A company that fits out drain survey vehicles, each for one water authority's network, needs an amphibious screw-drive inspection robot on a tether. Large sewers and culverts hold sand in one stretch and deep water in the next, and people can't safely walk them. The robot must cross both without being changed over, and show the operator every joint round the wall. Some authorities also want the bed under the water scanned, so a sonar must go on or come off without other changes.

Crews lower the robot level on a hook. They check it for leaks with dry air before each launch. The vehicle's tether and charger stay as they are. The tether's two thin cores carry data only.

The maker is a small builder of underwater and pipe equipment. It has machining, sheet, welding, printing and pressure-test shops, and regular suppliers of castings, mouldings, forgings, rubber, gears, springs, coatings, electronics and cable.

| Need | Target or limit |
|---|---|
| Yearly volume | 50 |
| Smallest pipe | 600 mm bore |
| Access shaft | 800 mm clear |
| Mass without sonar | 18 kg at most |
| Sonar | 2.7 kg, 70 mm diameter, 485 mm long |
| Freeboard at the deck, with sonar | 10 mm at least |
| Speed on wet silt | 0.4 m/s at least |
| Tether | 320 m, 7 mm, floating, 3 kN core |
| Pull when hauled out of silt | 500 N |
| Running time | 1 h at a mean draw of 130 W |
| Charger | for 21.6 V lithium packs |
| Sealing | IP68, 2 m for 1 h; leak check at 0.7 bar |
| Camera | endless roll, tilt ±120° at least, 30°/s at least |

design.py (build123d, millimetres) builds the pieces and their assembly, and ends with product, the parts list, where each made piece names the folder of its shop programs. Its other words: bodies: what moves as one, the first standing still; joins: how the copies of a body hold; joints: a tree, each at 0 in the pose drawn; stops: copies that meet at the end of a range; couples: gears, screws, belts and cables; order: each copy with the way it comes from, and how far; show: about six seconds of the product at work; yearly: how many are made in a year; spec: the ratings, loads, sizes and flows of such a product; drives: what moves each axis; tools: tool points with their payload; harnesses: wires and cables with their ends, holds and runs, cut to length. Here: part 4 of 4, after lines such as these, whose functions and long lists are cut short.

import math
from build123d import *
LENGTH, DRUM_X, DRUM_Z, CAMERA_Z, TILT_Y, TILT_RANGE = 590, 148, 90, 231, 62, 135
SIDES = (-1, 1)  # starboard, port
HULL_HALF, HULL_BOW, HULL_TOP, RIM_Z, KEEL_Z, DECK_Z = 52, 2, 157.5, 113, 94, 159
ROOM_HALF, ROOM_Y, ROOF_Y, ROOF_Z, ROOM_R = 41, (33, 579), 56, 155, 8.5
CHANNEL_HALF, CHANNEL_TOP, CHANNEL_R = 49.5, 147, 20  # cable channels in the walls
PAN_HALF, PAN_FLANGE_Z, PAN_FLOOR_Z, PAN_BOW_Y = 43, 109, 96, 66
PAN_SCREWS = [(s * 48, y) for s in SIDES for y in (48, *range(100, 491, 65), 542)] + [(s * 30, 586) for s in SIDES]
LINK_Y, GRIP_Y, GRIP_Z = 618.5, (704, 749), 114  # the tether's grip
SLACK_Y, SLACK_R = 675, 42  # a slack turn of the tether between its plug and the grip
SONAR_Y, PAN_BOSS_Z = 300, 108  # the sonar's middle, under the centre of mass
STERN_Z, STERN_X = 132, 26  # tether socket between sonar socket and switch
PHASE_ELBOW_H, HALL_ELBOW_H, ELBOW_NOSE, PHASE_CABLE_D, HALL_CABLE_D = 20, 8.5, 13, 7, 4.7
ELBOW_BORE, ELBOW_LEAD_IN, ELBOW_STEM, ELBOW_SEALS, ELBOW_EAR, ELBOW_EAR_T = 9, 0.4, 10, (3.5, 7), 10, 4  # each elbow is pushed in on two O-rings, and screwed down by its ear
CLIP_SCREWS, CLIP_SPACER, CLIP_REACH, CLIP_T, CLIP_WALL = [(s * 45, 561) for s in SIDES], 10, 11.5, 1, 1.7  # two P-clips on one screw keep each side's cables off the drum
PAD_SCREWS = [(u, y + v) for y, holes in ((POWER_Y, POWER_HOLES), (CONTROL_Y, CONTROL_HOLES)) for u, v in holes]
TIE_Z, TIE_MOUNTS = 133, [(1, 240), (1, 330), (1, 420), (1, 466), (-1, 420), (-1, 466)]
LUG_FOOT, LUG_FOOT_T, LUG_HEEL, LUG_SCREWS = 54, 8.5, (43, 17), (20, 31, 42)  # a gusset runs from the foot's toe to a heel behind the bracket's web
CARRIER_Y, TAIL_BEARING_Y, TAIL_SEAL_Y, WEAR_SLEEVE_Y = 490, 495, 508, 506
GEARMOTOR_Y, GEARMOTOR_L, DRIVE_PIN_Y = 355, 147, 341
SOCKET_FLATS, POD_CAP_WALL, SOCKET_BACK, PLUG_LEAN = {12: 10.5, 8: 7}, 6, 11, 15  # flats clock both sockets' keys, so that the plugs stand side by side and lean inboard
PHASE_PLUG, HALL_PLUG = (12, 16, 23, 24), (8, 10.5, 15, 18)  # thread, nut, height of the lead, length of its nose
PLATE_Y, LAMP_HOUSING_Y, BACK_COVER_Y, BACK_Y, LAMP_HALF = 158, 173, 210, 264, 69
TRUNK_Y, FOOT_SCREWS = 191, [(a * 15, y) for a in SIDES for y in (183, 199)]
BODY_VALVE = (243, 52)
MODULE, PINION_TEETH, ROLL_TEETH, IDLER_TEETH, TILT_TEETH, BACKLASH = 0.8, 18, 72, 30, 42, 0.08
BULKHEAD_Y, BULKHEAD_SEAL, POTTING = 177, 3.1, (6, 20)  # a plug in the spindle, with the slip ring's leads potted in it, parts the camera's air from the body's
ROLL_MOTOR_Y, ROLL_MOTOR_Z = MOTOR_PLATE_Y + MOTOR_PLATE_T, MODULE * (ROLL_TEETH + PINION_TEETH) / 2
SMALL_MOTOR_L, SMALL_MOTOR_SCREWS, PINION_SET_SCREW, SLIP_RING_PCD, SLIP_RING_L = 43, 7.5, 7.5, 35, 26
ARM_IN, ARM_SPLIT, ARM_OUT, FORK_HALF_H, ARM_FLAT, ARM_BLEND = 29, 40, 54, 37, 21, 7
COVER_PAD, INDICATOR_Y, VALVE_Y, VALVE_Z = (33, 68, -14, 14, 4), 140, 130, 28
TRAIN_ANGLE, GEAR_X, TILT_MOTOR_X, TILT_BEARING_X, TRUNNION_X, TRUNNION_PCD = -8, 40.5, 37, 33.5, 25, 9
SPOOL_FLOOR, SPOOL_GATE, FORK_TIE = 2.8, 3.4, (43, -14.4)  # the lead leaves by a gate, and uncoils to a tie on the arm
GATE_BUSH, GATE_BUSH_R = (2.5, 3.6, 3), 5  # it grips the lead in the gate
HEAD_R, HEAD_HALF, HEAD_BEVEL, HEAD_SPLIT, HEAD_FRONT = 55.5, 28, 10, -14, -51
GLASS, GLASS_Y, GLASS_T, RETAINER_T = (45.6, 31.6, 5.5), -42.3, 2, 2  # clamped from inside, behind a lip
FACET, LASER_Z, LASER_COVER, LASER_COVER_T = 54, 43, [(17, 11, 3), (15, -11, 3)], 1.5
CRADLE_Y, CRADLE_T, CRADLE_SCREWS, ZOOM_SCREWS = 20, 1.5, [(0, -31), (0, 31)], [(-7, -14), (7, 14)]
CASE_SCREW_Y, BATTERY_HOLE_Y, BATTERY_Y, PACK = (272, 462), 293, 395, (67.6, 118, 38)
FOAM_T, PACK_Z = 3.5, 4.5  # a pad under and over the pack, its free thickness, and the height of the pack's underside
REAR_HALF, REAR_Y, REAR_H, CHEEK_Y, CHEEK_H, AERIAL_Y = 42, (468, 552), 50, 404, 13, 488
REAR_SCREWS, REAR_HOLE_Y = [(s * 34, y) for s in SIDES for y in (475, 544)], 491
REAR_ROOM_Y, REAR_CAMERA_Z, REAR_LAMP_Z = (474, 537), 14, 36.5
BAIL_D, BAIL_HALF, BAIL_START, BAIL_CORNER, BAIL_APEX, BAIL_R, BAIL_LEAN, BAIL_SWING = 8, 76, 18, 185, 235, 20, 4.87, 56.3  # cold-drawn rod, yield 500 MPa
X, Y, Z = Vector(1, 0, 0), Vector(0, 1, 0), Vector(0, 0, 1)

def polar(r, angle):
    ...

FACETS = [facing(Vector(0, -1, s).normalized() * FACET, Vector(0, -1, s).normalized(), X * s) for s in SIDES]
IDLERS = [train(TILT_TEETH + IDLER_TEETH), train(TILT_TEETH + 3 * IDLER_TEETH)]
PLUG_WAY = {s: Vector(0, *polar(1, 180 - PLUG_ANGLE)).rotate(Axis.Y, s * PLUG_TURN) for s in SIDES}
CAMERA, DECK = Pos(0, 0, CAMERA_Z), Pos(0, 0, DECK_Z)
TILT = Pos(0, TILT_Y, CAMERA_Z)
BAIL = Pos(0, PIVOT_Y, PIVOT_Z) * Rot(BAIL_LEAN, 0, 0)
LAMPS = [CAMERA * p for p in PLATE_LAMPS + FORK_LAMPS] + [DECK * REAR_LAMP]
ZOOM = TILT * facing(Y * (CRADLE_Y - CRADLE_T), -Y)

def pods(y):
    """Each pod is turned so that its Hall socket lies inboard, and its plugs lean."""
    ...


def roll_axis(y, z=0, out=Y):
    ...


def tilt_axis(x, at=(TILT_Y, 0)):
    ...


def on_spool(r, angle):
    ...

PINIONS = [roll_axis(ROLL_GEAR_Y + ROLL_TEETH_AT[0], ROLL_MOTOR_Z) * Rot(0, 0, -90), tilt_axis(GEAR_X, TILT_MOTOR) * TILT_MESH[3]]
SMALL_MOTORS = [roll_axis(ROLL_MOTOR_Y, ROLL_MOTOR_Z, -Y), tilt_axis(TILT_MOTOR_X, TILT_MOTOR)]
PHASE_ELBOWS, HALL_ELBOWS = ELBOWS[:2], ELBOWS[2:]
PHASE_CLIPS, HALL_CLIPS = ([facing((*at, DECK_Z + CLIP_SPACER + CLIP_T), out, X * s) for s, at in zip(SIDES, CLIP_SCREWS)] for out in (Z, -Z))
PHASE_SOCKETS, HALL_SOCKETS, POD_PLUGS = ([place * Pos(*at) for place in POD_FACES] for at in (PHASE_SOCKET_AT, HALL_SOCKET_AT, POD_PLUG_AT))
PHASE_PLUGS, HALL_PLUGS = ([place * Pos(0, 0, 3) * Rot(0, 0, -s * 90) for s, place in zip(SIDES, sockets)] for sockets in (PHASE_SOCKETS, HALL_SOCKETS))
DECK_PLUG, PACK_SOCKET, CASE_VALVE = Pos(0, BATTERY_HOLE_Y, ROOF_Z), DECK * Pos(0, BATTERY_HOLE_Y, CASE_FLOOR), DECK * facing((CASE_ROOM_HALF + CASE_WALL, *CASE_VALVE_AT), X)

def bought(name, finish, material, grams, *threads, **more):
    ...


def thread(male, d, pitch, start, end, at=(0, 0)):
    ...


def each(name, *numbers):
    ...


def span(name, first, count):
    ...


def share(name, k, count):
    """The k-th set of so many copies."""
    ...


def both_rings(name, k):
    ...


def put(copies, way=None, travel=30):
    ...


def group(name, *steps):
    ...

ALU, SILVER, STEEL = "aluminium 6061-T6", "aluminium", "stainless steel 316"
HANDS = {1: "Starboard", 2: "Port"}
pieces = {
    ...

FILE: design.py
    **dict.fromkeys(("Hull valve", "Case fill valve"), bought("fill valve M6 x 0.75 with cap", "stainless steel", STEEL, 5, thread(True, 6, 0.75, 0, -5))),
    "Camera valve": bought("fill valve M8 x 1", "stainless steel", STEEL, 6, thread(True, 8, 1, 0, -7), thread(True, 8, 1, 3, 9)),
    "Pressure lamp": bought("sealed LED indicator 6 mm, green, 2 V 5 mA", "#1f8f5a plastic", "PC", 1),
    "Sapphire window": bought("sapphire window 45.6 x 31.6 x 2", "clear", "glass", 12),
    "Rear window": bought("glass window 21 x 2", "clear", "glass", 2),
    "Laser": bought("sealed laser module 6 x 10, 650 nm, class 2, 3 V 25 mA", "black paint", "brass C360", 2),
    "Zoom camera": bought("network zoom camera block, 10x, 1/3 inch, 2 MP, 12 V 3 W, with switched 3 V outputs", "black plastic", "PC", 90, *[thread(False, 2, 0.4, 0, 5, p) for p in ZOOM_SCREWS]),
    "Rear camera": bought("network camera module 16 x 24, 2 MP, 12 V 1 W", "black plastic", "PC", 12),
    "Positioning receiver": bought("GNSS receiver with aerial, stud M10 x 1, 3.3 V 0.1 W, IP68", "light grey plastic", "ASA", 14, thread(True, 10, 1, 0, -7)),
    "Battery": bought("lithium-ion battery pack 6S2P 18650 high-current cells, 21.6 V 6 Ah 130 Wh, 40 A, with protection board and its thermistor", "blue plastic", "PVC", 620),
    "Tether socket": bought("bulkhead socket M16 x 1, 2 poles, IP68", "stainless steel", STEEL, 30, thread(True, 16, 1, 0, -12), thread(True, 16, 1, 3, 13)),
    "Tether plug": bought("moulded tether plug M16 x 1, 2 poles, IP68", "stainless steel", STEEL, 45, thread(False, 16, 1, 0, 10)),
    "Sonar socket": bought("bulkhead socket M12 x 1 with cap, 4 poles 4 A, IP68, for sonar or charger", "stainless steel", STEEL, 18, thread(True, 12, 1, 0, -12)),
    "Main switch": bought("latching push switch M12 x 1, 36 V 2 A, IP68", "stainless steel", STEEL, 10, thread(True, 12, 1, 0, -13)),
}


def drum_body(k):
    return [f"{HANDS[k]} drum nose-1", f"{HANDS[k]} drum tail-1", *share("Drum insert", k, 4), *share("Drum insert", k + 2, 4), f"Drum insert-{16 + k}", *share("Axle screw", k, 4), *share("Hub screw", k, 4),
            *[f"{name}-{k}" for name in ("Nose foam", "Tail foam", "Test plug", "Test plug washer", "Nose axle", "Nose bearing inner ring", "Axle end washer", "Axle end screw", "Drum hub", "Seal carrier",
                                         "Tail bearing outer ring", "Carrier circlip", "Seal shim", "Coupling disc", "Drive dog", "Drum gearmotor shaft", "Drive pin")], *each("Drive lip seal", k, k + 2)]


bodies = {
    "hull": ["Hull-1"],
    "starboard drum": drum_body(1),
    "port drum": drum_body(2),
    "fork": [*[f"{name}-1" for name in ("Fork", "Gear cover", "Wire cover", "Pressure lamp", "Camera valve", "Valve cap", "Fork board", "Tilt stop pin", "Roll spindle", "Spindle O-ring", "Roll gear",
                                        "Roll hub", "Roll clutch lining", "Roll clutch spring", "Roll clutch washer",  # the gear slips above 2 N m
                                        "Roll magnet", "Roll clutch nut", "Inner spacer", "Slip ring rotor", "Rotor sleeve", "Bulkhead", "Bulkhead O-ring", "Bulkhead potting", "Fork tie mount")],
             *[f"{name}-{k}" for name in ("Cover O-ring", "Tip screw", "Lamp bezel", "Fork board screw", "Tilt X-ring", "Tilt bearing outer ring", "Idler screw", "Roll bearing inner ring") for k in (1, 2)],
             *span("Cover screw", 1, 12), *span("Bezel screw", 1, 4), *span("Spindle screw", 1, 4), *each("Set screw", 3, 4), "Camera gearmotor-2", *each("Motor screw", 3, 4),
             *[f"Lamp {name}-{k}" for name in ("pad", "board", "screw", "gasket", "window") for k in (5, 6)], *span("Reflector", 9, 4)],
    "head": [*[f"{name}-1" for name in ("Head", "Head bezel", "Head O-ring", "Sapphire window", "Window frame", "Window gasket", "Window retainer", "Cradle", "Zoom camera", "Head tie mount",
                                        "Tilt magnet", "Trunnion cap", "Gate bush", "Tilt wheel", "Tilt clutch lining", "Clutch wave washer", "Clutch cap")],  # the wheel slips above 0.6 N m
             *[f"{name}-{k}" for name in ("Laser cover", "Laser", "Cradle screw", "Zoom screw", "Trunnion", "Trunnion O-ring", "Tilt bearing inner ring") for k in (1, 2)],
             *span("Head screw", 1, 4), *span("Retainer screw", 1, 4), *span("Trunnion screw", 1, 6)],
    "roll pinion": ["Pinion-1", "Set screw-1", "Camera gearmotor shaft-1"],
    "tilt pinion": ["Pinion-2", "Set screw-2", "Camera gearmotor shaft-2"],
    "front idler": ["Idler-1"],
    "rear idler": ["Idler-2"],
    "bail": ["Bail-1", "Bail eye-1", "Bail eye-2"],
}


def side_joins(k):
    nose, tail, bracket, carrier = f"{HANDS[k]} drum nose-1", f"{HANDS[k]} drum tail-1", f"{HANDS[k]} bracket-1", f"Seal carrier-{k}"
    pressed = [*[(insert, nose) for insert in share("Drum insert", k, 4) + [f"Drum insert-{16 + k}"]], *[(insert, tail) for insert in share("Drum insert", k + 2, 4)],  # knurled and melted in
               (f"Nose bearing outer ring-{k}", bracket), (f"Nose lip seal-{k}", bracket), (f"Drive pin-{k}", f"Drive dog-{k}"),
               (f"Tail bearing outer ring-{k}", carrier), *[(seal, carrier) for seal in each("Drive lip seal", k, k + 2)],
               (f"Tilt bearing outer ring-{k}", "Fork-1"), (f"Bail stop pin-{k}", "Lamp housing-1"), (f"Drive V-ring-{k}", f"Wear sleeve-{k}")]  # the V-ring is stretched on
    bonded = [(nose, tail), (carrier, tail), (f"Drum hub-{k}", tail),  # with epoxy, on a mandrel that holds carrier, hub and axle in line
              (f"Nose foam-{k}", nose), (f"Tail foam-{k}", tail), (f"Wear sleeve-{k}", f"Pod-{k}"), (f"Seal shim-{k}", carrier),  # sleeve and shim come off warm
              (f"Laser-{k}", "Head bezel-1"), (f"Laser cover-{k}", "Head bezel-1")]
    return [[*pair, "press"] for pair in pressed] + [[*pair, "glue"] for pair in bonded] + [[f"Bail eye-{k}", "Bail-1", "weld"]]  # TIG plug welds


# Every screw but the battery case's four is set with thread locker, and every pressed pin and bearing ring with retaining compound.
joins = [
    *side_joins(1), *side_joins(2),
    *[[dowel_pin, "Hull-1", "press"] for dowel_pin in span("Lug dowel", 1, 8)],
    *[[dowel_pin, f"Lug-{k}", "press"] for k in range(1, 5) for dowel_pin in share("Bracket dowel", k, 2)],
    ["Tilt stop pin-1", "Fork-1", "press"],  # with sealing compound, as its hole goes through the arm
    ["Tether grip-1", "Eye bolt-1", "linked"],
    ["Rotor sleeve-1", "Slip ring rotor-1", "press"], ["Rotor sleeve-1", "Bulkhead-1", "press"],  # pushed in by hand to a shoulder; it turns the rotor and lets it find its own axis
    ["Bulkhead potting-1", "Bulkhead-1", "glue"], ["Fork tie mount-1", "Fork-1", "glue"], ["Gate bush-1", "Trunnion cap-1", "glue"],  # squeezed into the gate on silicone adhesive
    ["Case floor-1", "Battery case-1", "glue"], ["Pack socket-1", "Case floor-1", "glue"],  # screwed down on polyurethane sealant
    *[[lens, f"Lamp board-{k}", "glue"] for k in range(1, 8) for lens in share("Reflector", k, 2)],
    *[[mount, "Hull-1", "glue"] for mount in span("Tie mount", 1, len(TIE_MOUNTS))],
    ["Roll magnet-1", "Roll hub-1", "glue"], ["Tilt magnet-1", "Trunnion-1", "glue"], ["Pressure lamp-1", "Wire cover-1", "glue"],
    ["Window frame-1", "Head bezel-1", "glue"], *[[foam, "Battery-1", "glue"] for foam in each("Battery pad", 1, 2)],
    ["Rear camera-1", "Rear housing-1", "glue"], ["Head tie mount-1", "Zoom camera-1", "glue"],
]


def hinge(name, parent, at, axis, moves=None, **more):
    return {"name": name, "type": "hinge", "on": parent, "moves": moves or name, "at": list(at), "axis": list(axis), **more}


joints = [
    hinge("starboard drum", "hull", (-DRUM_X, TAIL_BEARING_Y, DRUM_Z), Y),
    hinge("port drum", "hull", (DRUM_X, TAIL_BEARING_Y, DRUM_Z), Y),
    hinge("camera roll", "hull", (0, LAMP_HOUSING_Y, CAMERA_Z), Y, "fork"),
    hinge("camera tilt", "fork", TILT.position, -X, "head", range=[-TILT_RANGE, TILT_RANGE]),
    hinge("roll pinion", "hull", PINIONS[0].position, Y),
    hinge("front idler", "fork", tilt_axis(GEAR_X, IDLERS[0]).position, -X),
    hinge("rear idler", "fork", tilt_axis(GEAR_X, IDLERS[1]).position, -X),
    hinge("tilt pinion", "fork", PINIONS[1].position, -X),
    hinge("bail", "hull", BAIL.position, X, range=[0, BAIL_SWING], holds_by="hand"),
]

couples = [
    {"follows": "roll pinion", "drive": "camera roll", "ratio": -ROLL_TEETH / PINION_TEETH, "between": ["Pinion-1", "Roll gear-1"]},
    {"follows": "front idler", "drive": "camera tilt", "ratio": -TILT_TEETH / IDLER_TEETH, "between": ["Idler-1", "Tilt wheel-1"]},
    {"follows": "rear idler", "drive": "front idler", "ratio": -1, "between": ["Idler-2", "Idler-1"]},
    {"follows": "tilt pinion", "drive": "rear idler", "ratio": -IDLER_TEETH / PINION_TEETH, "between": ["Pinion-2", "Idler-2"]},
]


def lamp_steps(k):
    out = Plane(LAMPS[k - 1]).z_dir
    return [put(copies, out) for copies in (f"Lamp pad-{k}", f"Lamp board-{k}", f"Lamp screw-{k}", share("Reflector", k, 2), f"Lamp gasket-{k}", f"Lamp window-{k}")]


def side_steps(k):
    """One pod, drum and front bracket."""
    side, s = HANDS[k].lower(), SIDES[k - 1]
    poured = lambda name: {"put": [f"{name} foam-{k}"], "in_place": "poured"}
    return [
        *[group(f"{side} {name}", put(f"{name}-{k}"), put(f"{name} O-ring-{k}", Y)) for name in ("Phase socket", "Hall socket")],
        group(f"{side} pod end", put(f"Pod cap-{k}"), put(f"Pod O-ring-{k}", -Y), put(f"Rope guard-{k}", Y), put(f"Rear bracket-{k}", Y),
              *[step for name in ("Phase socket", "Hall socket") for step in (put(f"@{side} {name}", -Y, 40), put(f"{name} nut-{k}", Y))],
              put(f"Test plug washer-{k + 2}", Y), put(f"Test plug-{k + 2}", Y)),
        group(f"{side} pod", put(f"Pod-{k}"), put(f"Wear sleeve-{k}", Y), put(f"Drive V-ring-{k}", Y), put([f"Drum gearmotor-{k}", f"Drum gearmotor shaft-{k}"], Y, 210), put(share("Gearhead screw", k, 4), -Y, 40),
              put(f"Drive dog-{k}", -Y), put(f"Drive pin-{k}", X, 40), put(f"@{side} pod end", Y), put(share("Pod rear screw", k, 6), Y, 50), put(f"Coupling disc-{k}", -Y)),
        group(f"{side} carrier", put(f"Seal carrier-{k}"), put(both_rings("Tail bearing", k), Y, 40), put(f"Carrier circlip-{k}", Y), put(f"Drive lip seal-{k}", Y), put(f"Drive lip seal-{k + 2}", Y),
              put(f"Seal shim-{k}", Y)),
        group(f"{side} nose", put(f"{HANDS[k]} drum nose-1"), put(share("Drum insert", k, 4), -Y), put(f"Drum insert-{16 + k}", PLUG_WAY[s]), poured("Nose"),
              put(f"Test plug washer-{k}", PLUG_WAY[s]), put(f"Test plug-{k}", PLUG_WAY[s]), put(f"Nose axle-{k}", -Y), put(share("Axle screw", k, 4), -Y, 40)),
        group(f"{side} drum", put(f"{HANDS[k]} drum tail-1"), put(share("Drum insert", k + 2, 4), -Y), poured("Tail"), put(f"Drum hub-{k}", -Y, 40), put(share("Hub screw", k, 4), -Y),
              put(f"@{side} carrier", Y, 50), put(f"@{side} nose", -Y)),
        group(f"{side} bracket", put(f"{HANDS[k]} bracket-1"), put(both_rings("Nose bearing", k), -Y), put(f"Nose lip seal-{k}", Y), put(f"Nose O-ring-{k}", -Y)),
        group(f"{side} drive", put(f"@{side} pod"), put(f"@{side} drum", -Y, 230), put(f"@{side} bracket", -Y), put(f"Axle end washer-{k}", -Y), put(f"Axle end screw-{k}", -Y),
              put(f"Bearing cover-{k}", -Y), put(share("Bearing cover screw", k, 4), -Y), put(f"Nose buffer-{k}", -Y), put(f"Nose cap-{k}", -Y), put(f"Nose cap screw-{k}", -Y)),
        {"put": [f"@{side} drive"], "path": [[0, 0, 3.5], [s * 60, 0, 0]]}, put(share("Bracket screw", k, 2) + share("Bracket screw", k + 2, 2), Z),
        put(f"Hall plug-{k}", Y), put(f"Phase plug-{k}", Y), *[put(f"{name}-{k}", Z) for name in ("Clip spacer", "Hall clip", "Phase clip", "Clip screw")],
    ]


order = [
    put("Hull-1"), put(each("Lug dowel", 1, 2, 5, 6), -X), put(each("Lug dowel", 3, 4, 7, 8), X),
    put("Deck cover-1", Z), put(span("Deck screw", 1, 4), Z), put(each("Skirt screw", 1, 2), -X), put(each("Skirt screw", 3, 4), X),
    *[step for k, s in enumerate(SIDES * 2, 1) for step in (group(f"lug {k}", put(f"Lug-{k}"), put(share("Bracket dowel", k, 2), Z)), put(f"@lug {k}", X * s), put(share("Lug screw", k, len(LUG_SCREWS)), X * s, 50))],
    *[step for k, copy in zip((3, 4, 1, 2), each("Hall elbow", 1, 2) + each("Phase elbow", 1, 2))
      for step in (group(f"elbow {k}", put(copy), put(share("Elbow O-ring", k, 2), -Z)), put(f"@elbow {k}", Z), put(f"Elbow screw-{k}", Z))],
    group("deck plug", put("Deck plug-1"), put("Deck plug O-ring-1", Z)), put("@deck plug", -Z, 70), put(span("Case insert", 1, 4), Z), put(["Tether socket-1", "Sonar socket-1", "Main switch-1"], Y),
    *[{"put": [f"Tie mount-{k}"], "path": [[-s * 20, 0, 0], [0, 0, -40]]} for k, (s, _) in enumerate(TIE_MOUNTS, 1)],
    put(["Foot O-ring-1", "Rear O-ring-1"], Z),
    group("lamp housing", put("Lamp housing-1"), put("Bail stop pin-1", -X), put("Bail stop pin-2", X)),
    put("@lamp housing", Z), put(span("Foot screw", 1, 4), -Z, 60),
    group("rear housing", put("Rear housing-1"), put("Positioning receiver-1", Z), put("Relief valve-1", X), put("Rear camera-1", Y), put("Rear gasket-1", Y), put("Rear window-1", Y), *lamp_steps(7),
          put("Rear bezel-1", Y), put(span("Rear bezel screw", 1, 4), Y)),
    put("@rear housing", Z, 60), put(span("Roof screw", 1, 4), -Z, 60),

    group("zoom", put("Zoom camera-1"), put("Cradle-1", Y), put(each("Zoom screw", 1, 2), Y), put("Head tie mount-1", Z)),
    group("bezel", put("Head bezel-1"), put("Window gasket-1", Y, 40), put("Sapphire window-1", Y, 40), put("Window retainer-1", Y, 40), put(span("Retainer screw", 1, 4), Y, 40),
          put("Window frame-1", -Y), put(each("Laser", 1, 2), Y),
          *[put(f"Laser cover-{k}", Plane(place).z_dir) for k, place in enumerate(FACETS, 1)], put("Head O-ring-1", Y)),
    *[group(f"trunnion {k}", put(f"Trunnion-{k}"), put(f"Trunnion O-ring-{k}", X * -s)) for k, s in enumerate(SIDES, 1)],
    group("wire cover", put("Wire cover-1"), put("Pressure lamp-1", -X), put("Cover O-ring-1", X)),
    group("gear cover", put("Gear cover-1"), put("Cover O-ring-2", -X)),
    group("camera", put("Fork-1"), *lamp_steps(5), *lamp_steps(6), put(each("Lamp bezel", 1, 2), -Y), put(span("Bezel screw", 1, 4), -Y),
          *[step for k, s in enumerate(SIDES, 1) for step in (put(f"Tilt X-ring-{k}", X * s), put(both_rings("Tilt bearing", k), X * s))],
          put("Head-1", -Y, 110), put("@trunnion 1", -X, 40), put("@trunnion 2", X, 40), put("Tilt stop pin-1", X),
          put("Fork tie mount-1", -X), put("Fork board-1", -X), put(each("Fork board screw", 1, 2), -X),
          put("Tilt magnet-1", -X), put("Tilt clutch lining-1", X), put("Tilt wheel-1", X), put("Clutch wave washer-1", X),
          put("Trunnion cap-1", -X), put(share("Trunnion screw", 1, 3), -X, 40), put("Gate bush-1", -X), put("Clutch cap-1", X), put(share("Trunnion screw", 2, 3), X, 40),
          put(["Camera gearmotor-2", "Camera gearmotor shaft-2"], -X, 110), put(each("Motor screw", 3, 4), X), put("Pinion-2", X), put("Set screw-2", Plane(PINIONS[1]).y_dir),
          put("Idler-1", X), put("Idler-2", X), put(each("Idler screw", 1, 2), X),
          put("@zoom", -Y, 90), put(each("Cradle screw", 1, 2), -Y, 90),
          put("@bezel", -Y, 50), put(span("Head screw", 1, 4), -Y, 50), put("@gear cover", X), put(span("Cover screw", 7, 6), X),
          put("Tip screw-1", -X), put("Tip screw-2", X), put("Camera valve-1", Z), put("Valve cap-1", Z), put("Spindle O-ring-1", Y), put("Roll spindle-1", Y), put(span("Spindle screw", 1, 4), Y, 70)),
    group("sleeve", put("Roll sleeve-1"), put("Roll X-ring-1", Y, 40), put(both_rings("Roll bearing", 1), Y), put(["Inner spacer-1", "Outer spacer-1"], Y), put(both_rings("Roll bearing", 2), Y),
          put("Sleeve circlip-1", Y), put("Sleeve O-ring-1", Y), put("Sleeve O-ring-2", Y)),
    group("roll hub", put("Roll hub-1"), put("Roll magnet-1", -Y)),
    group("slip ring", put(["Slip ring-1", "Slip ring rotor-1"]), put("Rotor sleeve-1", -Y), put("Bulkhead-1", -Y), {"put": ["Bulkhead potting-1"], "in_place": "poured"}, put("Bulkhead O-ring-1", -Y)),
    group("motor plate", put("Motor plate-1"), put(["Camera gearmotor-1", "Camera gearmotor shaft-1"], Y), put(each("Motor screw", 1, 2), -Y), put("Pinion-1", -Y), put("Set screw-1", Z)),
    group("lamp plate", put("Lamp plate-1"), *[step for k in range(1, 5) for step in lamp_steps(k)], put("Face plate-1", -Y), put("Clocking screw-1", -Y), put("@sleeve", -Y, 40), put(span("Sleeve screw", 1, 4), -Y),
          put("@camera", -Y, 70), put(span("Board spacer", 1, 4), Y, 40), put("Ring board-1", Y, 40), put(span("Pillar", 1, 4), Y, 50),
          put("@roll hub", Y), put("Set screw-3", X, 60), *[put(f"{name}-1", Y) for name in ("Roll clutch lining", "Roll gear", "Roll clutch spring", "Roll clutch washer", "Roll clutch nut")],
          put("@motor plate", Y), put(span("Pillar screw", 1, 4), Y),
          put("@slip ring", Y, 60), put(span("Slip ring screw", 1, 3), Y, 50), put("Set screw-4", -X, 60), put("@wire cover", -X), put(span("Cover screw", 1, 6), -X)),
    put("Plate O-ring-1", -Y), {"put": ["@lamp plate"], "path": [[0, -95, 0], [0, 0, 160]]}, put(span("Plate screw", 1, 8), -Y, 180),
    put("Back O-ring-1", Y, 50), {"put": ["Back cover-1"], "path": [[0, 50, 0], [0, 0, 150]]}, put(span("Back screw", 1, 4), Y, 65), put("Hull valve-1", -X),

    put(span("Driver spacer", 1, 4), -Z, 60), put(["Power board-1", "Driver board-1", "Driver board-2", "Control board-1"], -Z, 60),
    put(span("Driver screw", 1, 4), -Z, 60), put(span("Board screw", 1, len(PAD_SCREWS)), -Z, 60),
    put("Pan O-ring-1", -Z), put("Belly pan-1", -Z), put(span("Pan screw", 1, len(PAN_SCREWS)), -Z), put("Drain washer-1", -Z), put("Drain screw-1", -Z), put("Eye bolt-1", Y),
    group("cells", put("Battery-1"), put("Battery pad-1", -Z), put("Battery pad-2", Z)),
    group("case", put("Battery case-1"), put("Relief valve-2", X), {"put": ["Relief valve nut-1"], "path": [[-15, 0, 0], [0, 0, -50]]}, put("Case fill valve-1", X)),
    group("pack", put("Case floor-1"), put("Pack socket-1", Z), put(each("Floor screw", 7, 8), -Z), put("@cells", Z, 60), put("@case", Z, 60), put(span("Floor screw", 1, 6), -Z)),
    put("@pack", Z, 60), put(span("Case screw", 1, 4), Z, 60),
    group("bail", put("Bail-1"), put(each("Bail eye", 1, 2), -Plane(BAIL).y_dir)),
    {"put": ["@bail"], "path": [[0, 25, 4], [0, 0, 130]]},
    *[step for k, s in enumerate(SIDES, 1) for step in (put(f"Pivot bush-{k}", X * s), put(f"Pivot screw-{k}", X * s))],
    *side_steps(1), *side_steps(2), put("Tether plug-1", Y), {"put": ["Tether grip-1"], "in_place": "opened"},
]


def leaves(place, at, out, row=None):
    """Where and which way wires leave a piece, from its own frame."""
    frame = Plane(place)
    way = lambda v: list(frame.from_local_coords(v) - frame.origin)
    return {"at": list(frame.from_local_coords(at)), "out": way(out), **({"row": way(row)} if row else {})}


def socket(board, ref, **more):
    return {"board": board, "ref": ref, **more}


def unit(copy, by, *where, **more):
    return {"on": copy, "by": by, **leaves(*where), **more}


def stuck(copy, at, along, **more):
    return {"by": "glue", "on": copy, "at": list(at), "along": list(along), **more}


def tied(k):
    side, y = TIE_MOUNTS[k - 1]
    return {"tie": f"Tie mount-{k}", "at": [side * (CHANNEL_HALF - 6), y, TIE_Z], "along": list(Y), "after": HULL_WIRING}


def wires(a, b, size, *rows):
    """Rows of net, pin at a, pin at b, colour and amps."""
    return [[net, f"{a}.{here}", f"{b}.{there}", f"{size} {colour}", amps] for net, here, there, colour, amps in rows]


def in_line(nets, colours, amps=0.02, here=1, there=1):
    return [(net, here + k, there + k, colour, amps) for k, (net, colour) in enumerate(zip(nets.split(), colours.split()))]


def link(name, after, a, b, size, rows, *way, cover=None, **holds):
    """A harness with two ends."""
    run = ["a", *[list(step) if isinstance(step, (tuple, Vector)) else step for step in way], "b"]
    return {"name": name, "after": after, "ends": {"a": a, "b": b}, "holds": holds, "runs": [{"via": run, "cover": cover} if cover else run],
            **({"wires": wires("a", "b", size, *rows)} if isinstance(size, str) else
               {"cables": [{"kind": size[0], "d": size[1], "from": "a", "to": "b", "cores": [[net, str(here), str(there), colour, amps] for net, here, there, colour, amps in rows]}]})}


def camera(x, y, z):
    return x, y, CAMERA_Z + z


HULL_WIRING, FINE = "Board screw-1", "AWG28 PTFE"
PHASES, HALLS = in_line("U V W", "yellow green blue", 9), in_line("HALL_5V GND HALL_U HALL_V HALL_W TEMP", "red black yellow green blue white")
VIDEO, BUS = ("TX+ TX- RX+ RX-", "white orange grey green"), ("CANH CANL", "yellow blue")
BUS_CORES, VIDEO_CORES = in_line(*BUS) + [("GND", 8, 8, "black", 0)], in_line(*VIDEO, 0.02, 3, 3) + [("GND", 7, 7, "black", 0)]
BATTERY_WIRES = "AWG12 silicone", in_line("GND VBAT", "black red", 22.5)


def slip_ring_ways(supply):
    return in_line(f"{supply} {supply} GND GND", "red red black black", 0.7) + in_line(*BUS, 0.02, 5, 5) + in_line(*VIDEO, 0.02, 7, 7)


def screened_pairs(a, b, ohms, cores):
    """A data cable; its last core is the screen's drain wire."""
    return {"kind": f"{len(cores)}x0.08 screened cable, twisted pairs of {ohms} ohms", "d": 1.4 + 0.8 * (len(cores) // 2), "from": a, "to": b,
            "cores": [[net, str(here), str(there), colour, amps] for net, here, there, colour, amps in cores]}


def sonar_pins(up, **more):
    return unit("Sonar socket-1", "solder", Pos(), (STERN_X, LENGTH - 12, STERN_Z + up), -Y, X, pitch=4, **more)


def lamp_lead(k, after, plug, name, *way, **holds):
    pads = socket(f"Lamp board-{k}", "J1", out=list(-Plane(LAMPS[k - 1]).z_dir))
    return link(f"Lamp {k}", after, pads, {**plug, "fitted_in_place": True, "keyed": "by length"}, FINE, in_line(f"LED_A>{name}_A LED_K>{name}_K", "red black", 0.6), *way, cover="sleeve", **holds)

def drum_wiring(k):
    """Each outer lead is bought whole: its tails go through the deck with its elbow, and its plug parts the drive from the hull."""
    s, side, driver, motor = SIDES[k - 1], HANDS[k], f"Driver board-{k}", pods(GEARMOTOR_Y + GEARMOTOR_L)[k - 1]
    stem = lambda name, places, pitch: unit(f"{name} elbow-{k}", "lead", places[k - 1], Z * -ELBOW_STEM, -Z, Y, pitch=pitch)
    cups = lambda name, places, pitch: unit(f"{name} socket-{k}", "solder", places[k - 1], Z * -SOCKET_BACK, -Z, Y, pitch=pitch)
    nose = lambda name, places, height: unit(f"{name} elbow-{k}", "lead", places[k - 1], (ELBOW_NOSE, 0, height), X)
    plug = lambda name, by, places, sizes: unit(f"{name} socket-{k}", by, places[k - 1], (sizes[3], 0, sizes[2]), X, drawn=f"{name} plug-{k}")
    clip = lambda name, places, d: {"by": f"{name} clip-{k}", "at": list((places[k - 1] * Pos(CLIP_REACH, 0, d / 2 + CLIP_WALL)).position), "along": list(Y)}
    coil = lambda start: [(motor * Pos(*polar(15 if q < 3 else 12, start + 90 * q), 9 * q)).position for q in (1, 2, 3)]
    command = "GND PWM_{0}>PWM DIR_{0}>DIR ENABLE TACHO_{0}>TACHO FAULT SCK MOSI MISO CS_{0}>CS AMPS_{0}>AMPS TEMP_{0}>TEMP".format(side[0])
    return [
        link(f"{side} supply", HULL_WIRING, socket("Power board-1", f"J{k + 1}", keyed="by side"), socket(driver, "J1"), "AWG16 silicone", in_line(f"GND VM_{side[0]}>VM", "black red", 9),
             112, (s * 21, 342, 106), (s * 19, 394, 106), cover="twisted"),
        link(f"{side} command", HULL_WIRING, socket("Control board-1", f"J{k + 1}", keyed="by length"), socket(driver, "J4", keyed="by label"), FINE,
             in_line(command, "black white blue green yellow orange grey violet brown red white blue"), 60, (s * 19, 492, 118)),
        link(f"{side} phase tail", HULL_WIRING, stem("Phase", PHASE_ELBOWS, 2.2), socket(driver, "J2", amps=16, fitted_in_place=True), "1.5 mm2 PTFE", PHASES,
             105, (s * 34, 372, 120), (s * 31, 410, 106), cover="twisted"),
        link(f"{side} Hall tail", HULL_WIRING, stem("Hall", HALL_ELBOWS, 1), socket(driver, "J3", fitted_in_place=True), FINE, HALLS, 120, (s * 40, 402, 139), (s * 36, 460, 126), cover="twisted"),
        link(f"{side} phase cable", f"Phase plug-{k}", nose("Phase", PHASE_ELBOWS, PHASE_ELBOW_H), plug("Phase", "M12 power 4", PHASE_PLUGS, PHASE_PLUG), ("3x1.5 orange PUR cable", PHASE_CABLE_D), PHASES,
             188, (s * 47, 427, 171), (s * 50, 480, 166), "deck", 190, (s * 63, 585, 183), (s * 86, 597, 196), (s * 116, 590, 184), (s * 137, 578, 155), deck=clip("Phase", PHASE_CLIPS, PHASE_CABLE_D)),
        link(f"{side} Hall cable", f"Hall plug-{k}", nose("Hall", HALL_ELBOWS, HALL_ELBOW_H), plug("Hall", "M8 6", HALL_PLUGS, HALL_PLUG), ("6x0.14 screened black PUR cable", HALL_CABLE_D), HALLS,
             159, (s * 46, 440, 165), (s * 54, 520, 165), "deck", 128, (s * 70, 589, 156), (s * 100, 589, 146), (s * 124, 572, 126), deck=clip("Hall", HALL_CLIPS, HALL_CABLE_D)),
        link(f"{side} motor phases", f"Drive pin-{k}", unit(f"Drum gearmotor-{k}", "lead", motor, X * 12, Z, Y, pitch=2.4), cups("Phase", PHASE_SOCKETS, 3), "1.5 mm2 PTFE", PHASES, 100, *coil(0)),
        link(f"{side} motor Halls", f"Drive pin-{k}", unit(f"Drum gearmotor-{k}", "lead", motor, X * -12, Z, Y, pitch=1), cups("Hall", HALL_SOCKETS, 1), FINE, HALLS, 100, *coil(180)),
    ]


CLOCK_SPRING = [on_spool(r, 180 - 45 * k) for k, r in enumerate((22, 19, 17, 16, 15.5, 15, 15, 15, 15, 14, 13, 12.5, 12, 12, 12, 12))]  # the tilt winds and unwinds it
SLACK_TURN = [(SLACK_R + u, SLACK_Y + v, STERN_Z + (GRIP_Z - STERN_Z) * k / 6) for k in range(1, 6) for u, v in [polar(SLACK_R, 180 - 60 * k)]]


def hull_socket(board, ref, **more):
    return socket(f"{board} board-1", ref, after=HULL_WIRING, **more)


# Rails
#   21.6 V from the battery, whose own protection passes 40 A, through pack socket and deck plug: 22.5 A with everything at its rating, 34.9 A for seconds with both drums at their peak. Each branch has its fuse:
#     each driver board 9 A, limited to 15.2 A, fuse 15 A (it holds 16.5); the converter 2.5 A, fuse 5 A; the sonar 2 A, switched, self-resetting fuse 3 A
#     the sonar's socket is dead until SONAR_ON; a charger feeds the pack from it through a diode
#   12 V from the power board, 5 A: 3.3 A to the ring board on JST VH (3.7 A with both camera motors at their limit), fuse 5 A;
#     of that 1.4 A (1.6 A) through the slip ring, on two ways and two contacts a pole, fuse 2 A; of that 0.27 A to the head, fuse 0.5 A;
#     0.75 A to the control board, fuse 1.5 A; of that 0.1 A to the rear camera, fuse 0.5 A
#   3.3 V from a regulator on each of control, ring and fork board, under 0.1 A; 5 V from each driver chip for its Hall sensors, 20 mA
# Drivers and inputs
#   drum motors, their Hall sensors and thermistors: driver boards J2 and J3, by tail, deck elbow, outer lead, plug, pod socket and motor lead
#   the control board sets up each driver chip over SPI at J4, reads its current and its motor's temperature there, and cuts back to 9 A after 10 s, and further from 85 C,
#     which keeps the gearhead under 100 C; out of water at the rating that takes 26 min from 20 C, and the battery lasts 16
#   roll motor: ring board J4; tilt motor: fork board J3; each board carries the angle sensor of its axis
#   plate lamps: ring board J5 to J8; arm lamps: fork board J4 and J5; rear lamp: control board J7; 0.6 A each
#   zoom camera: fork board J2, through the starboard trunnion; it switches both lasers
#   rear camera, positioning receiver, tether and sonar data: control board J5, J6, J8 and J9
#   stop: the main switch (power board J5) or a lost heartbeat from the surface drops DRIVE_ON, and the power board cuts both drives
harnesses = [
    link("Battery tail", HULL_WIRING, unit("Deck plug-1", "lead", DECK_PLUG, Z * -3, -Z, X, pitch=5), socket("Power board-1", "J1"), *BATTERY_WIRES, 86, (0, 281, 126), (0, 290, 104)),
    link("Battery lead", "@cells", unit("Battery-1", "lead", DECK, (-24, BATTERY_Y - PACK[1] / 2, PACK_Z + PACK[2] / 2), -Y, Z, pitch=5),
         unit("Pack socket-1", "solder", PACK_SOCKET, (-9, 0, 16), -X, Z, pitch=5), *BATTERY_WIRES, 54, (-26, 305, 179)),
    *drum_wiring(1), *drum_wiring(2),
    {"name": "Port loom", "after": "Plate O-ring-1",
     "ends": {"ring power": socket("Ring board-1", "J1"), "ring bus": socket("Ring board-1", "J2"), "camera feed": hull_socket("Power", "J7"), "sonar feed": hull_socket("Power", "J6"),
              "bus": hull_socket("Control", "J4"), "foot": {"by": "strip", "at": [0, TRUNK_Y, DECK_Z + 8], "along": list(Z)}, "sonar": sonar_pins(2, after=HULL_WIRING)},
     "holds": {f"t{k}": tied(k) for k in (1, 2, 3, 4)},
     "runs": [["ring power", 34, "foot"], {"via": ["ring bus", 34, "foot"], "cover": "twisted"}, {"via": ["foot", 105, [4, 194, 135], [30, 212, 128], "t1", 90, "t2", 93, [36, 377, 131], "t3", 46, "t4"], "cover": "braid"},
              ["t2", 75, [22, 358, 119], "camera feed"], ["t2", 70, [31, 360, 124], "sonar feed"], ["t4", 72, [35, 508, 126], "bus"], ["t4", 120, [37, 520, 123], "sonar"]],
     "wires": wires("camera feed", "ring power", "AWG20 silicone", *in_line("GND CAMERA_12V>+12V", "black red", 3.4))
              + wires("sonar feed", "sonar", "AWG22 silicone", ("SONAR_V", 1, 1, "red", 2), ("GND", 3, 2, "black", 2)) + wires("foot", "ring bus", FINE, *BUS_CORES, *VIDEO_CORES),
     "cables": [screened_pairs("bus", "foot", 120, BUS_CORES), screened_pairs("bus", "foot", 100, VIDEO_CORES)]},
    link("Sonar data", HULL_WIRING, sonar_pins(-2), socket("Control board-1", "J9"), FINE, in_line("SONAR_A SONAR_B", "white blue"), 45, (20, 565, 122), cover="twisted"),
    {"name": "Starboard loom", "after": HULL_WIRING,
     "ends": {"feed": socket("Power board-1", "J4"), "gate": socket("Power board-1", "J5"), "control": socket("Control board-1", "J1"),
              "switch": unit("Main switch-1", "solder", Pos(), (-STERN_X, LENGTH - 13, STERN_Z), -Y, X, pitch=4)},
     "holds": {f"t{k}": tied(k) for k in (5, 6)},
     "runs": [["feed", 80, [-24, 376, 128], "t5"], ["gate", 75, [-31, 378, 133], "t5"], {"via": ["t5", 46, "t6"], "cover": "braid"}, ["t6", 102, [-30, 510, 116], [-10, 514, 115], "control"], ["t6", 128, [-37, 530, 112], "switch"]],
     "wires": wires("feed", "control", "AWG24 silicone", *in_line("DRIVE_ON VSENSE SONAR_ON", "white yellow green"), *in_line("GND CONTROL_12V>+12V", "black red", 0.75, 4, 4))
              + wires("gate", "switch", "AWG24 silicone", *in_line("SWITCH GND", "blue black"))},
    {"name": "Rear loom", "after": "Rear window-1",
     "ends": {"camera": unit("Rear camera-1", "lead", DECK, (0, REAR_Y[1] - 26.5, REAR_CAMERA_Z), -Y, X, pitch=1),
              "lamp": socket("Lamp board-7", "J1", out=list(-Y)), **{ref: hull_socket("Control", ref, fitted_in_place=True) for ref in ("J5", "J7")}},
     "holds": {"branch": {"at": [0, REAR_HOLE_Y + 5, DECK_Z + 8], "along": list(Z)}, "hole": stuck("Hull-1", (0, REAR_HOLE_Y + 5, ROOF_Z + 1), Z, after=HULL_WIRING)},
     "runs": [{"via": via, "cover": "twisted"} for via in (["camera", 38, "branch"], ["lamp", 62, "branch"], ["branch", 12, "hole"],  # pair by pair
              *[["hole", length, [-6, 497, 134], [-24, y - 10, 124], ref] for ref, y, length in (("J5", 520, 75), ("J7", 545, 95))])],
     "wires": wires("J5", "camera", FINE, *in_line("REAR_12V GND", "red black", 0.1), *in_line("REAR_TX+ REAR_TX- REAR_RX+ REAR_RX-", VIDEO[1], 0.02, 3, 3))
              + wires("lamp", "J7", FINE, *in_line("LED_A>REAR_A LED_K>REAR_K", "red black", 0.6))},
    link("Receiver lead", HULL_WIRING, unit("Positioning receiver-1", "lead", DECK, (0, AERIAL_Y, REAR_H - 7), -Z, X, pitch=1), socket("Control board-1", "J6", fitted_in_place=True), FINE,
         in_line("+3V3 GND GNSS_TX GNSS_RX", "red black white green"), 140, (0, AERIAL_Y - 1, ROOF_Z), (-8, 492, 128), (-24, 524, 120)),
    link("Tether tail", HULL_WIRING, unit("Tether socket-1", "solder", Pos(), (0, LENGTH - 12, STERN_Z), -Y, X, pitch=4), socket("Control board-1", "J8"), "AWG24 silicone", in_line("LINE_A LINE_B", "white blue", 0.05),
         38, (0, 566, 121), cover="twisted"),
    link("Tether", "Tether grip-1", unit("Tether socket-1", "M17 2", Pos(), (0, LENGTH + 55, STERN_Z), Y, drawn="Tether plug-1"), {"by": "open", "at": [-222, 815, 113], "out": [1, 0, -0.4]},
         ("2x0.5 yellow floating PUR cable with aramid braid for 3 kN", 7), in_line("LINE_A LINE_B", "white blue", 0.05), 345, *SLACK_TURN, "grip", 282, (-22, 792, 112), (-100, 815, 104), (-185, 815, 104),
         grip={"by": "Tether grip-1", "at": [0, sum(GRIP_Y) / 2, GRIP_Z], "along": list(Y)}),  # the slack turn lets the grip swing to any side, so that the eye bolt takes all the pull

    *[lamp_lead(k, "Lamp plate-1", socket("Ring board-1", f"J{4 + k}", after="Pillar-1"), f"LAMP{k}", 55, camera(a * 43.5, 184, b * 39), camera(a * 44, 196, b * 29)) for k, (a, b) in enumerate([(a, b) for a in SIDES for b in SIDES], 1)],
    link("Roll motor lead", "Slip ring screw-1", unit("Camera gearmotor-1", "solder", SMALL_MOTORS[0], Z * -SMALL_MOTOR_L, -Z, X, pitch=4), socket("Ring board-1", "J4"), "AWG26 PTFE", in_line("ROLL_1 ROLL_2", "red black", 0.25),
         32, camera(8, 259, ROLL_MOTOR_Z), "can", 56, camera(19, 211, 46), can=stuck("Camera gearmotor-1", camera(11.5, 240, ROLL_MOTOR_Z), Y)),
    link("Slip ring lead", "Slip ring screw-1", unit("Slip ring-1", "lead", roll_axis(ROLL_MOTOR_Y), Z * SLIP_RING_L, Z, Y, pitch=0.8), socket("Ring board-1", "J3"), FINE, slip_ring_ways("FORK_12V"),
         105, camera(0, 253, -14), camera(0, 238, -35), camera(0, 211, -39), cover="twisted"),  # pair by pair, as are the rotor's and the head's leads
    link("Slip ring rotor lead", "Slip ring screw-1", unit("Slip ring rotor-1", "mould", roll_axis(ROLL_MOTOR_Y), Z * -9, -Z), socket("Fork board-1", "J1", fitted_in_place=True), FINE, slip_ring_ways("+12V"),
         17, "potting", 111, camera(1, 152, 0), camera(-12, 139, 3), camera(-38, 130, 1), camera(-48.5, 122, 0), cover="twisted",
         potting={"by": "Bulkhead potting-1", "at": list(camera(0, BULKHEAD_Y + POTTING[1] / 2, 0)), "along": list(Y)}),
    link("Tilt motor lead", "Idler screw-1", unit("Camera gearmotor-2", "lead", SMALL_MOTORS[1], Z * -SMALL_MOTOR_L, -Z, X, pitch=2), socket("Fork board-1", "J3"), FINE,
         [("TILT_1", 1, 1, "red", 0.25), ("TILT_2", 2, 3, "black", 0.25)], 60, camera(-38, 128, -13), camera(-49, 120, -15), cover="twisted"),
    lamp_lead(5, "Fork-1", socket("Fork board-1", "J4", after="Fork board screw-1"), "LAMP5", 58, camera(-36.5, 37, 1), camera(-42, 45, 15), "side", 42, camera(-42, 72, 19), camera(-49, 82, 19),
              side=stuck("Fork-1", camera(-38.5, 60, 19.5), Y, after="Lamp screw-5")),
    lamp_lead(6, "Fork-1", socket("Fork board-1", "J5", after="Fork board screw-1"), "LAMP6", 47, camera(36, 38, 3), "front", 51, "back", 138,
              camera(43, 124, 14), camera(36, 132, 12), camera(-36, 130, 14), camera(-49, 121, 15),
              front=stuck("Fork-1", camera(36, 52, 16.5), Y, after="Lamp screw-6"), back=stuck("Fork-1", camera(36, 104, 16.5), Y, after="Lamp screw-6")),
    link("Pressure lamp lead", "Slip ring screw-1", unit("Pressure lamp-1", "lead", CAMERA, (5 - ARM_OUT, INDICATOR_Y, 0), X, Z, pitch=2), socket("Fork board-1", "J6"), "AWG30 PTFE",
         [("GREEN_A", 1, 1, "green", 0.005), ("GREEN_K", 2, 4, "black", 0.005)], 90, camera(-24, 140, -9), camera(-36, 135, -18), camera(-49, 116, -9)),
    link("Head lead", "Cradle screw-1", socket("Fork board-1", "J2", fitted_in_place=True), unit("Zoom camera-1", "JST SH 6", ZOOM, (0, 22, 22), Y, X), "AWG32 PTFE", in_line("HEAD_12V GND", "red black", 0.27) + in_line(*VIDEO, 0.02, 3, 3),
         56, camera(-49, 82, -18), camera(-42, 70, -17), "arm", 202, *CLOCK_SPRING, "gate",
         70, camera(-43, TILT_Y, 0), camera(-23, TILT_Y, 0), camera(-18.5, 68, 17), "top", 38, camera(8, 68, 29), camera(4, 60, 33), cover="sleeve",  # its pairs are twisted in the sleeve
         arm={"tie": "Fork tie mount-1", "at": list(camera(-ARM_SPLIT - 5, *FORK_TIE)), "along": list(Y)}, gate={"by": "Gate bush-1", "at": list(on_spool(GATE_BUSH_R + GATE_BUSH[2] / 2, 180)), "along": list(Y)},
         top={"tie": "Head tie mount-1", "at": list(camera(-6, 72.5, 25.5)), "along": list(X)}),
    *[link(f"Laser lead {k}", "Cradle screw-1", unit(f"Laser-{k}", "lead", TILT, (0, HEAD_SPLIT - 1, s * LASER_Z), Y, X, pitch=1), unit("Zoom camera-1", "JST SH 2", ZOOM, (0, s * 22, 30), Y * s, X), "AWG32 PTFE",
           in_line("+3V GND", "red black", 0.025), 75, camera(3, 72, s * 42), camera(9, 72, s * 32), camera(7, 56, s * 33)) for k, s in enumerate(SIDES, 1)],
]

product = {
    "name": "Amphibious screw-drive pipe inspection robot",
    "yearly": 50,
    "pieces": pieces,
    "bodies": bodies,
    "joins": joins,
    "joints": joints,
    "couples": couples,
    "stops": [{"joint": "bail", "at": 0, "between": ["Bail-1", "Battery case-1"]}, {"joint": "bail", "at": BAIL_SWING, "between": ["Bail eye-1", "Bail stop pin-1"]}],
    "drives": [
        *[{"joint": f"{HANDS[k].lower()} drum", "by": [f"Drum gearmotor-{k}", f"Drum gearmotor shaft-{k}"], "rated": 5.8, "peak": 9.9, "speed": 1500} for k in HANDS],  # at 9 and 15.2 A; the gearhead passes 86%
        {"joint": "camera roll", "by": ["Camera gearmotor-1", "Camera gearmotor shaft-1"], "rated": 1.2, "peak": 2, "speed": 40},  # the clutch slips at 2 N m
        {"joint": "camera tilt", "by": ["Camera gearmotor-2", "Camera gearmotor shaft-2"], "rated": 0.45, "peak": 0.6, "speed": 40},  # the clutch slips at 0.6 N m
    ],
    "tools": [{"on": "Sapphire window-1", "at": [0, TILT_Y + GLASS_Y - GLASS_T, CAMERA_Z], "payload_kg": 0},
              {"on": "Belly pan-1", "at": [0, SONAR_Y, KEEL_Z], "payload_kg": 2.7}],  # the optional sonar, 70 x 485, on the pan's four M5, hangs 4 above the drums' cores; its clamps and 48 V converter come with it
    "order": order,
    "harnesses": harnesses,
    "show": [
        {"light": True, "seconds": 0.3},
        {"move": {"starboard drum": 720, "port drum": -720}, "seconds": 1.6, "steady": True},
        {"move": {"starboard drum": 900, "port drum": -900, "camera tilt": 100}, "seconds": 1},
        {"move": {"starboard drum": 1260, "port drum": -1260, "camera roll": 360}, "seconds": 2.2},
        {"move": {"starboard drum": 1440, "port drum": -1080, "camera tilt": -45}, "seconds": 1},
        {"move": {"camera tilt": 0}, "seconds": 0.5},
    ],
    "spec": {"grams": 15000, "volts": 21.6, "watts": 130, "ip": 68, "run_hours": 1,  # watts: the mean draw of a survey
             "loads": [{"on": "Eye bolt-1", "newtons": 500, "way": list(Y)}],  # hauled out of silt by its tether
             "flows": [{"of": "air", "bar": 0.7, "in": list(camera(-33, *BODY_VALVE)), "out": [0, PAN_BOW_Y + 30, STERN_Z], "bore": 4},  # body and camera are filled apart, to show leaks
                       {"of": "air", "bar": 0.7, "in": list(camera(0, VALVE_Y, VALVE_Z - 10)), "out": list(camera(0, TILT_Y + CRADLE_Y + 15, 0)), "bore": 2}]},
}
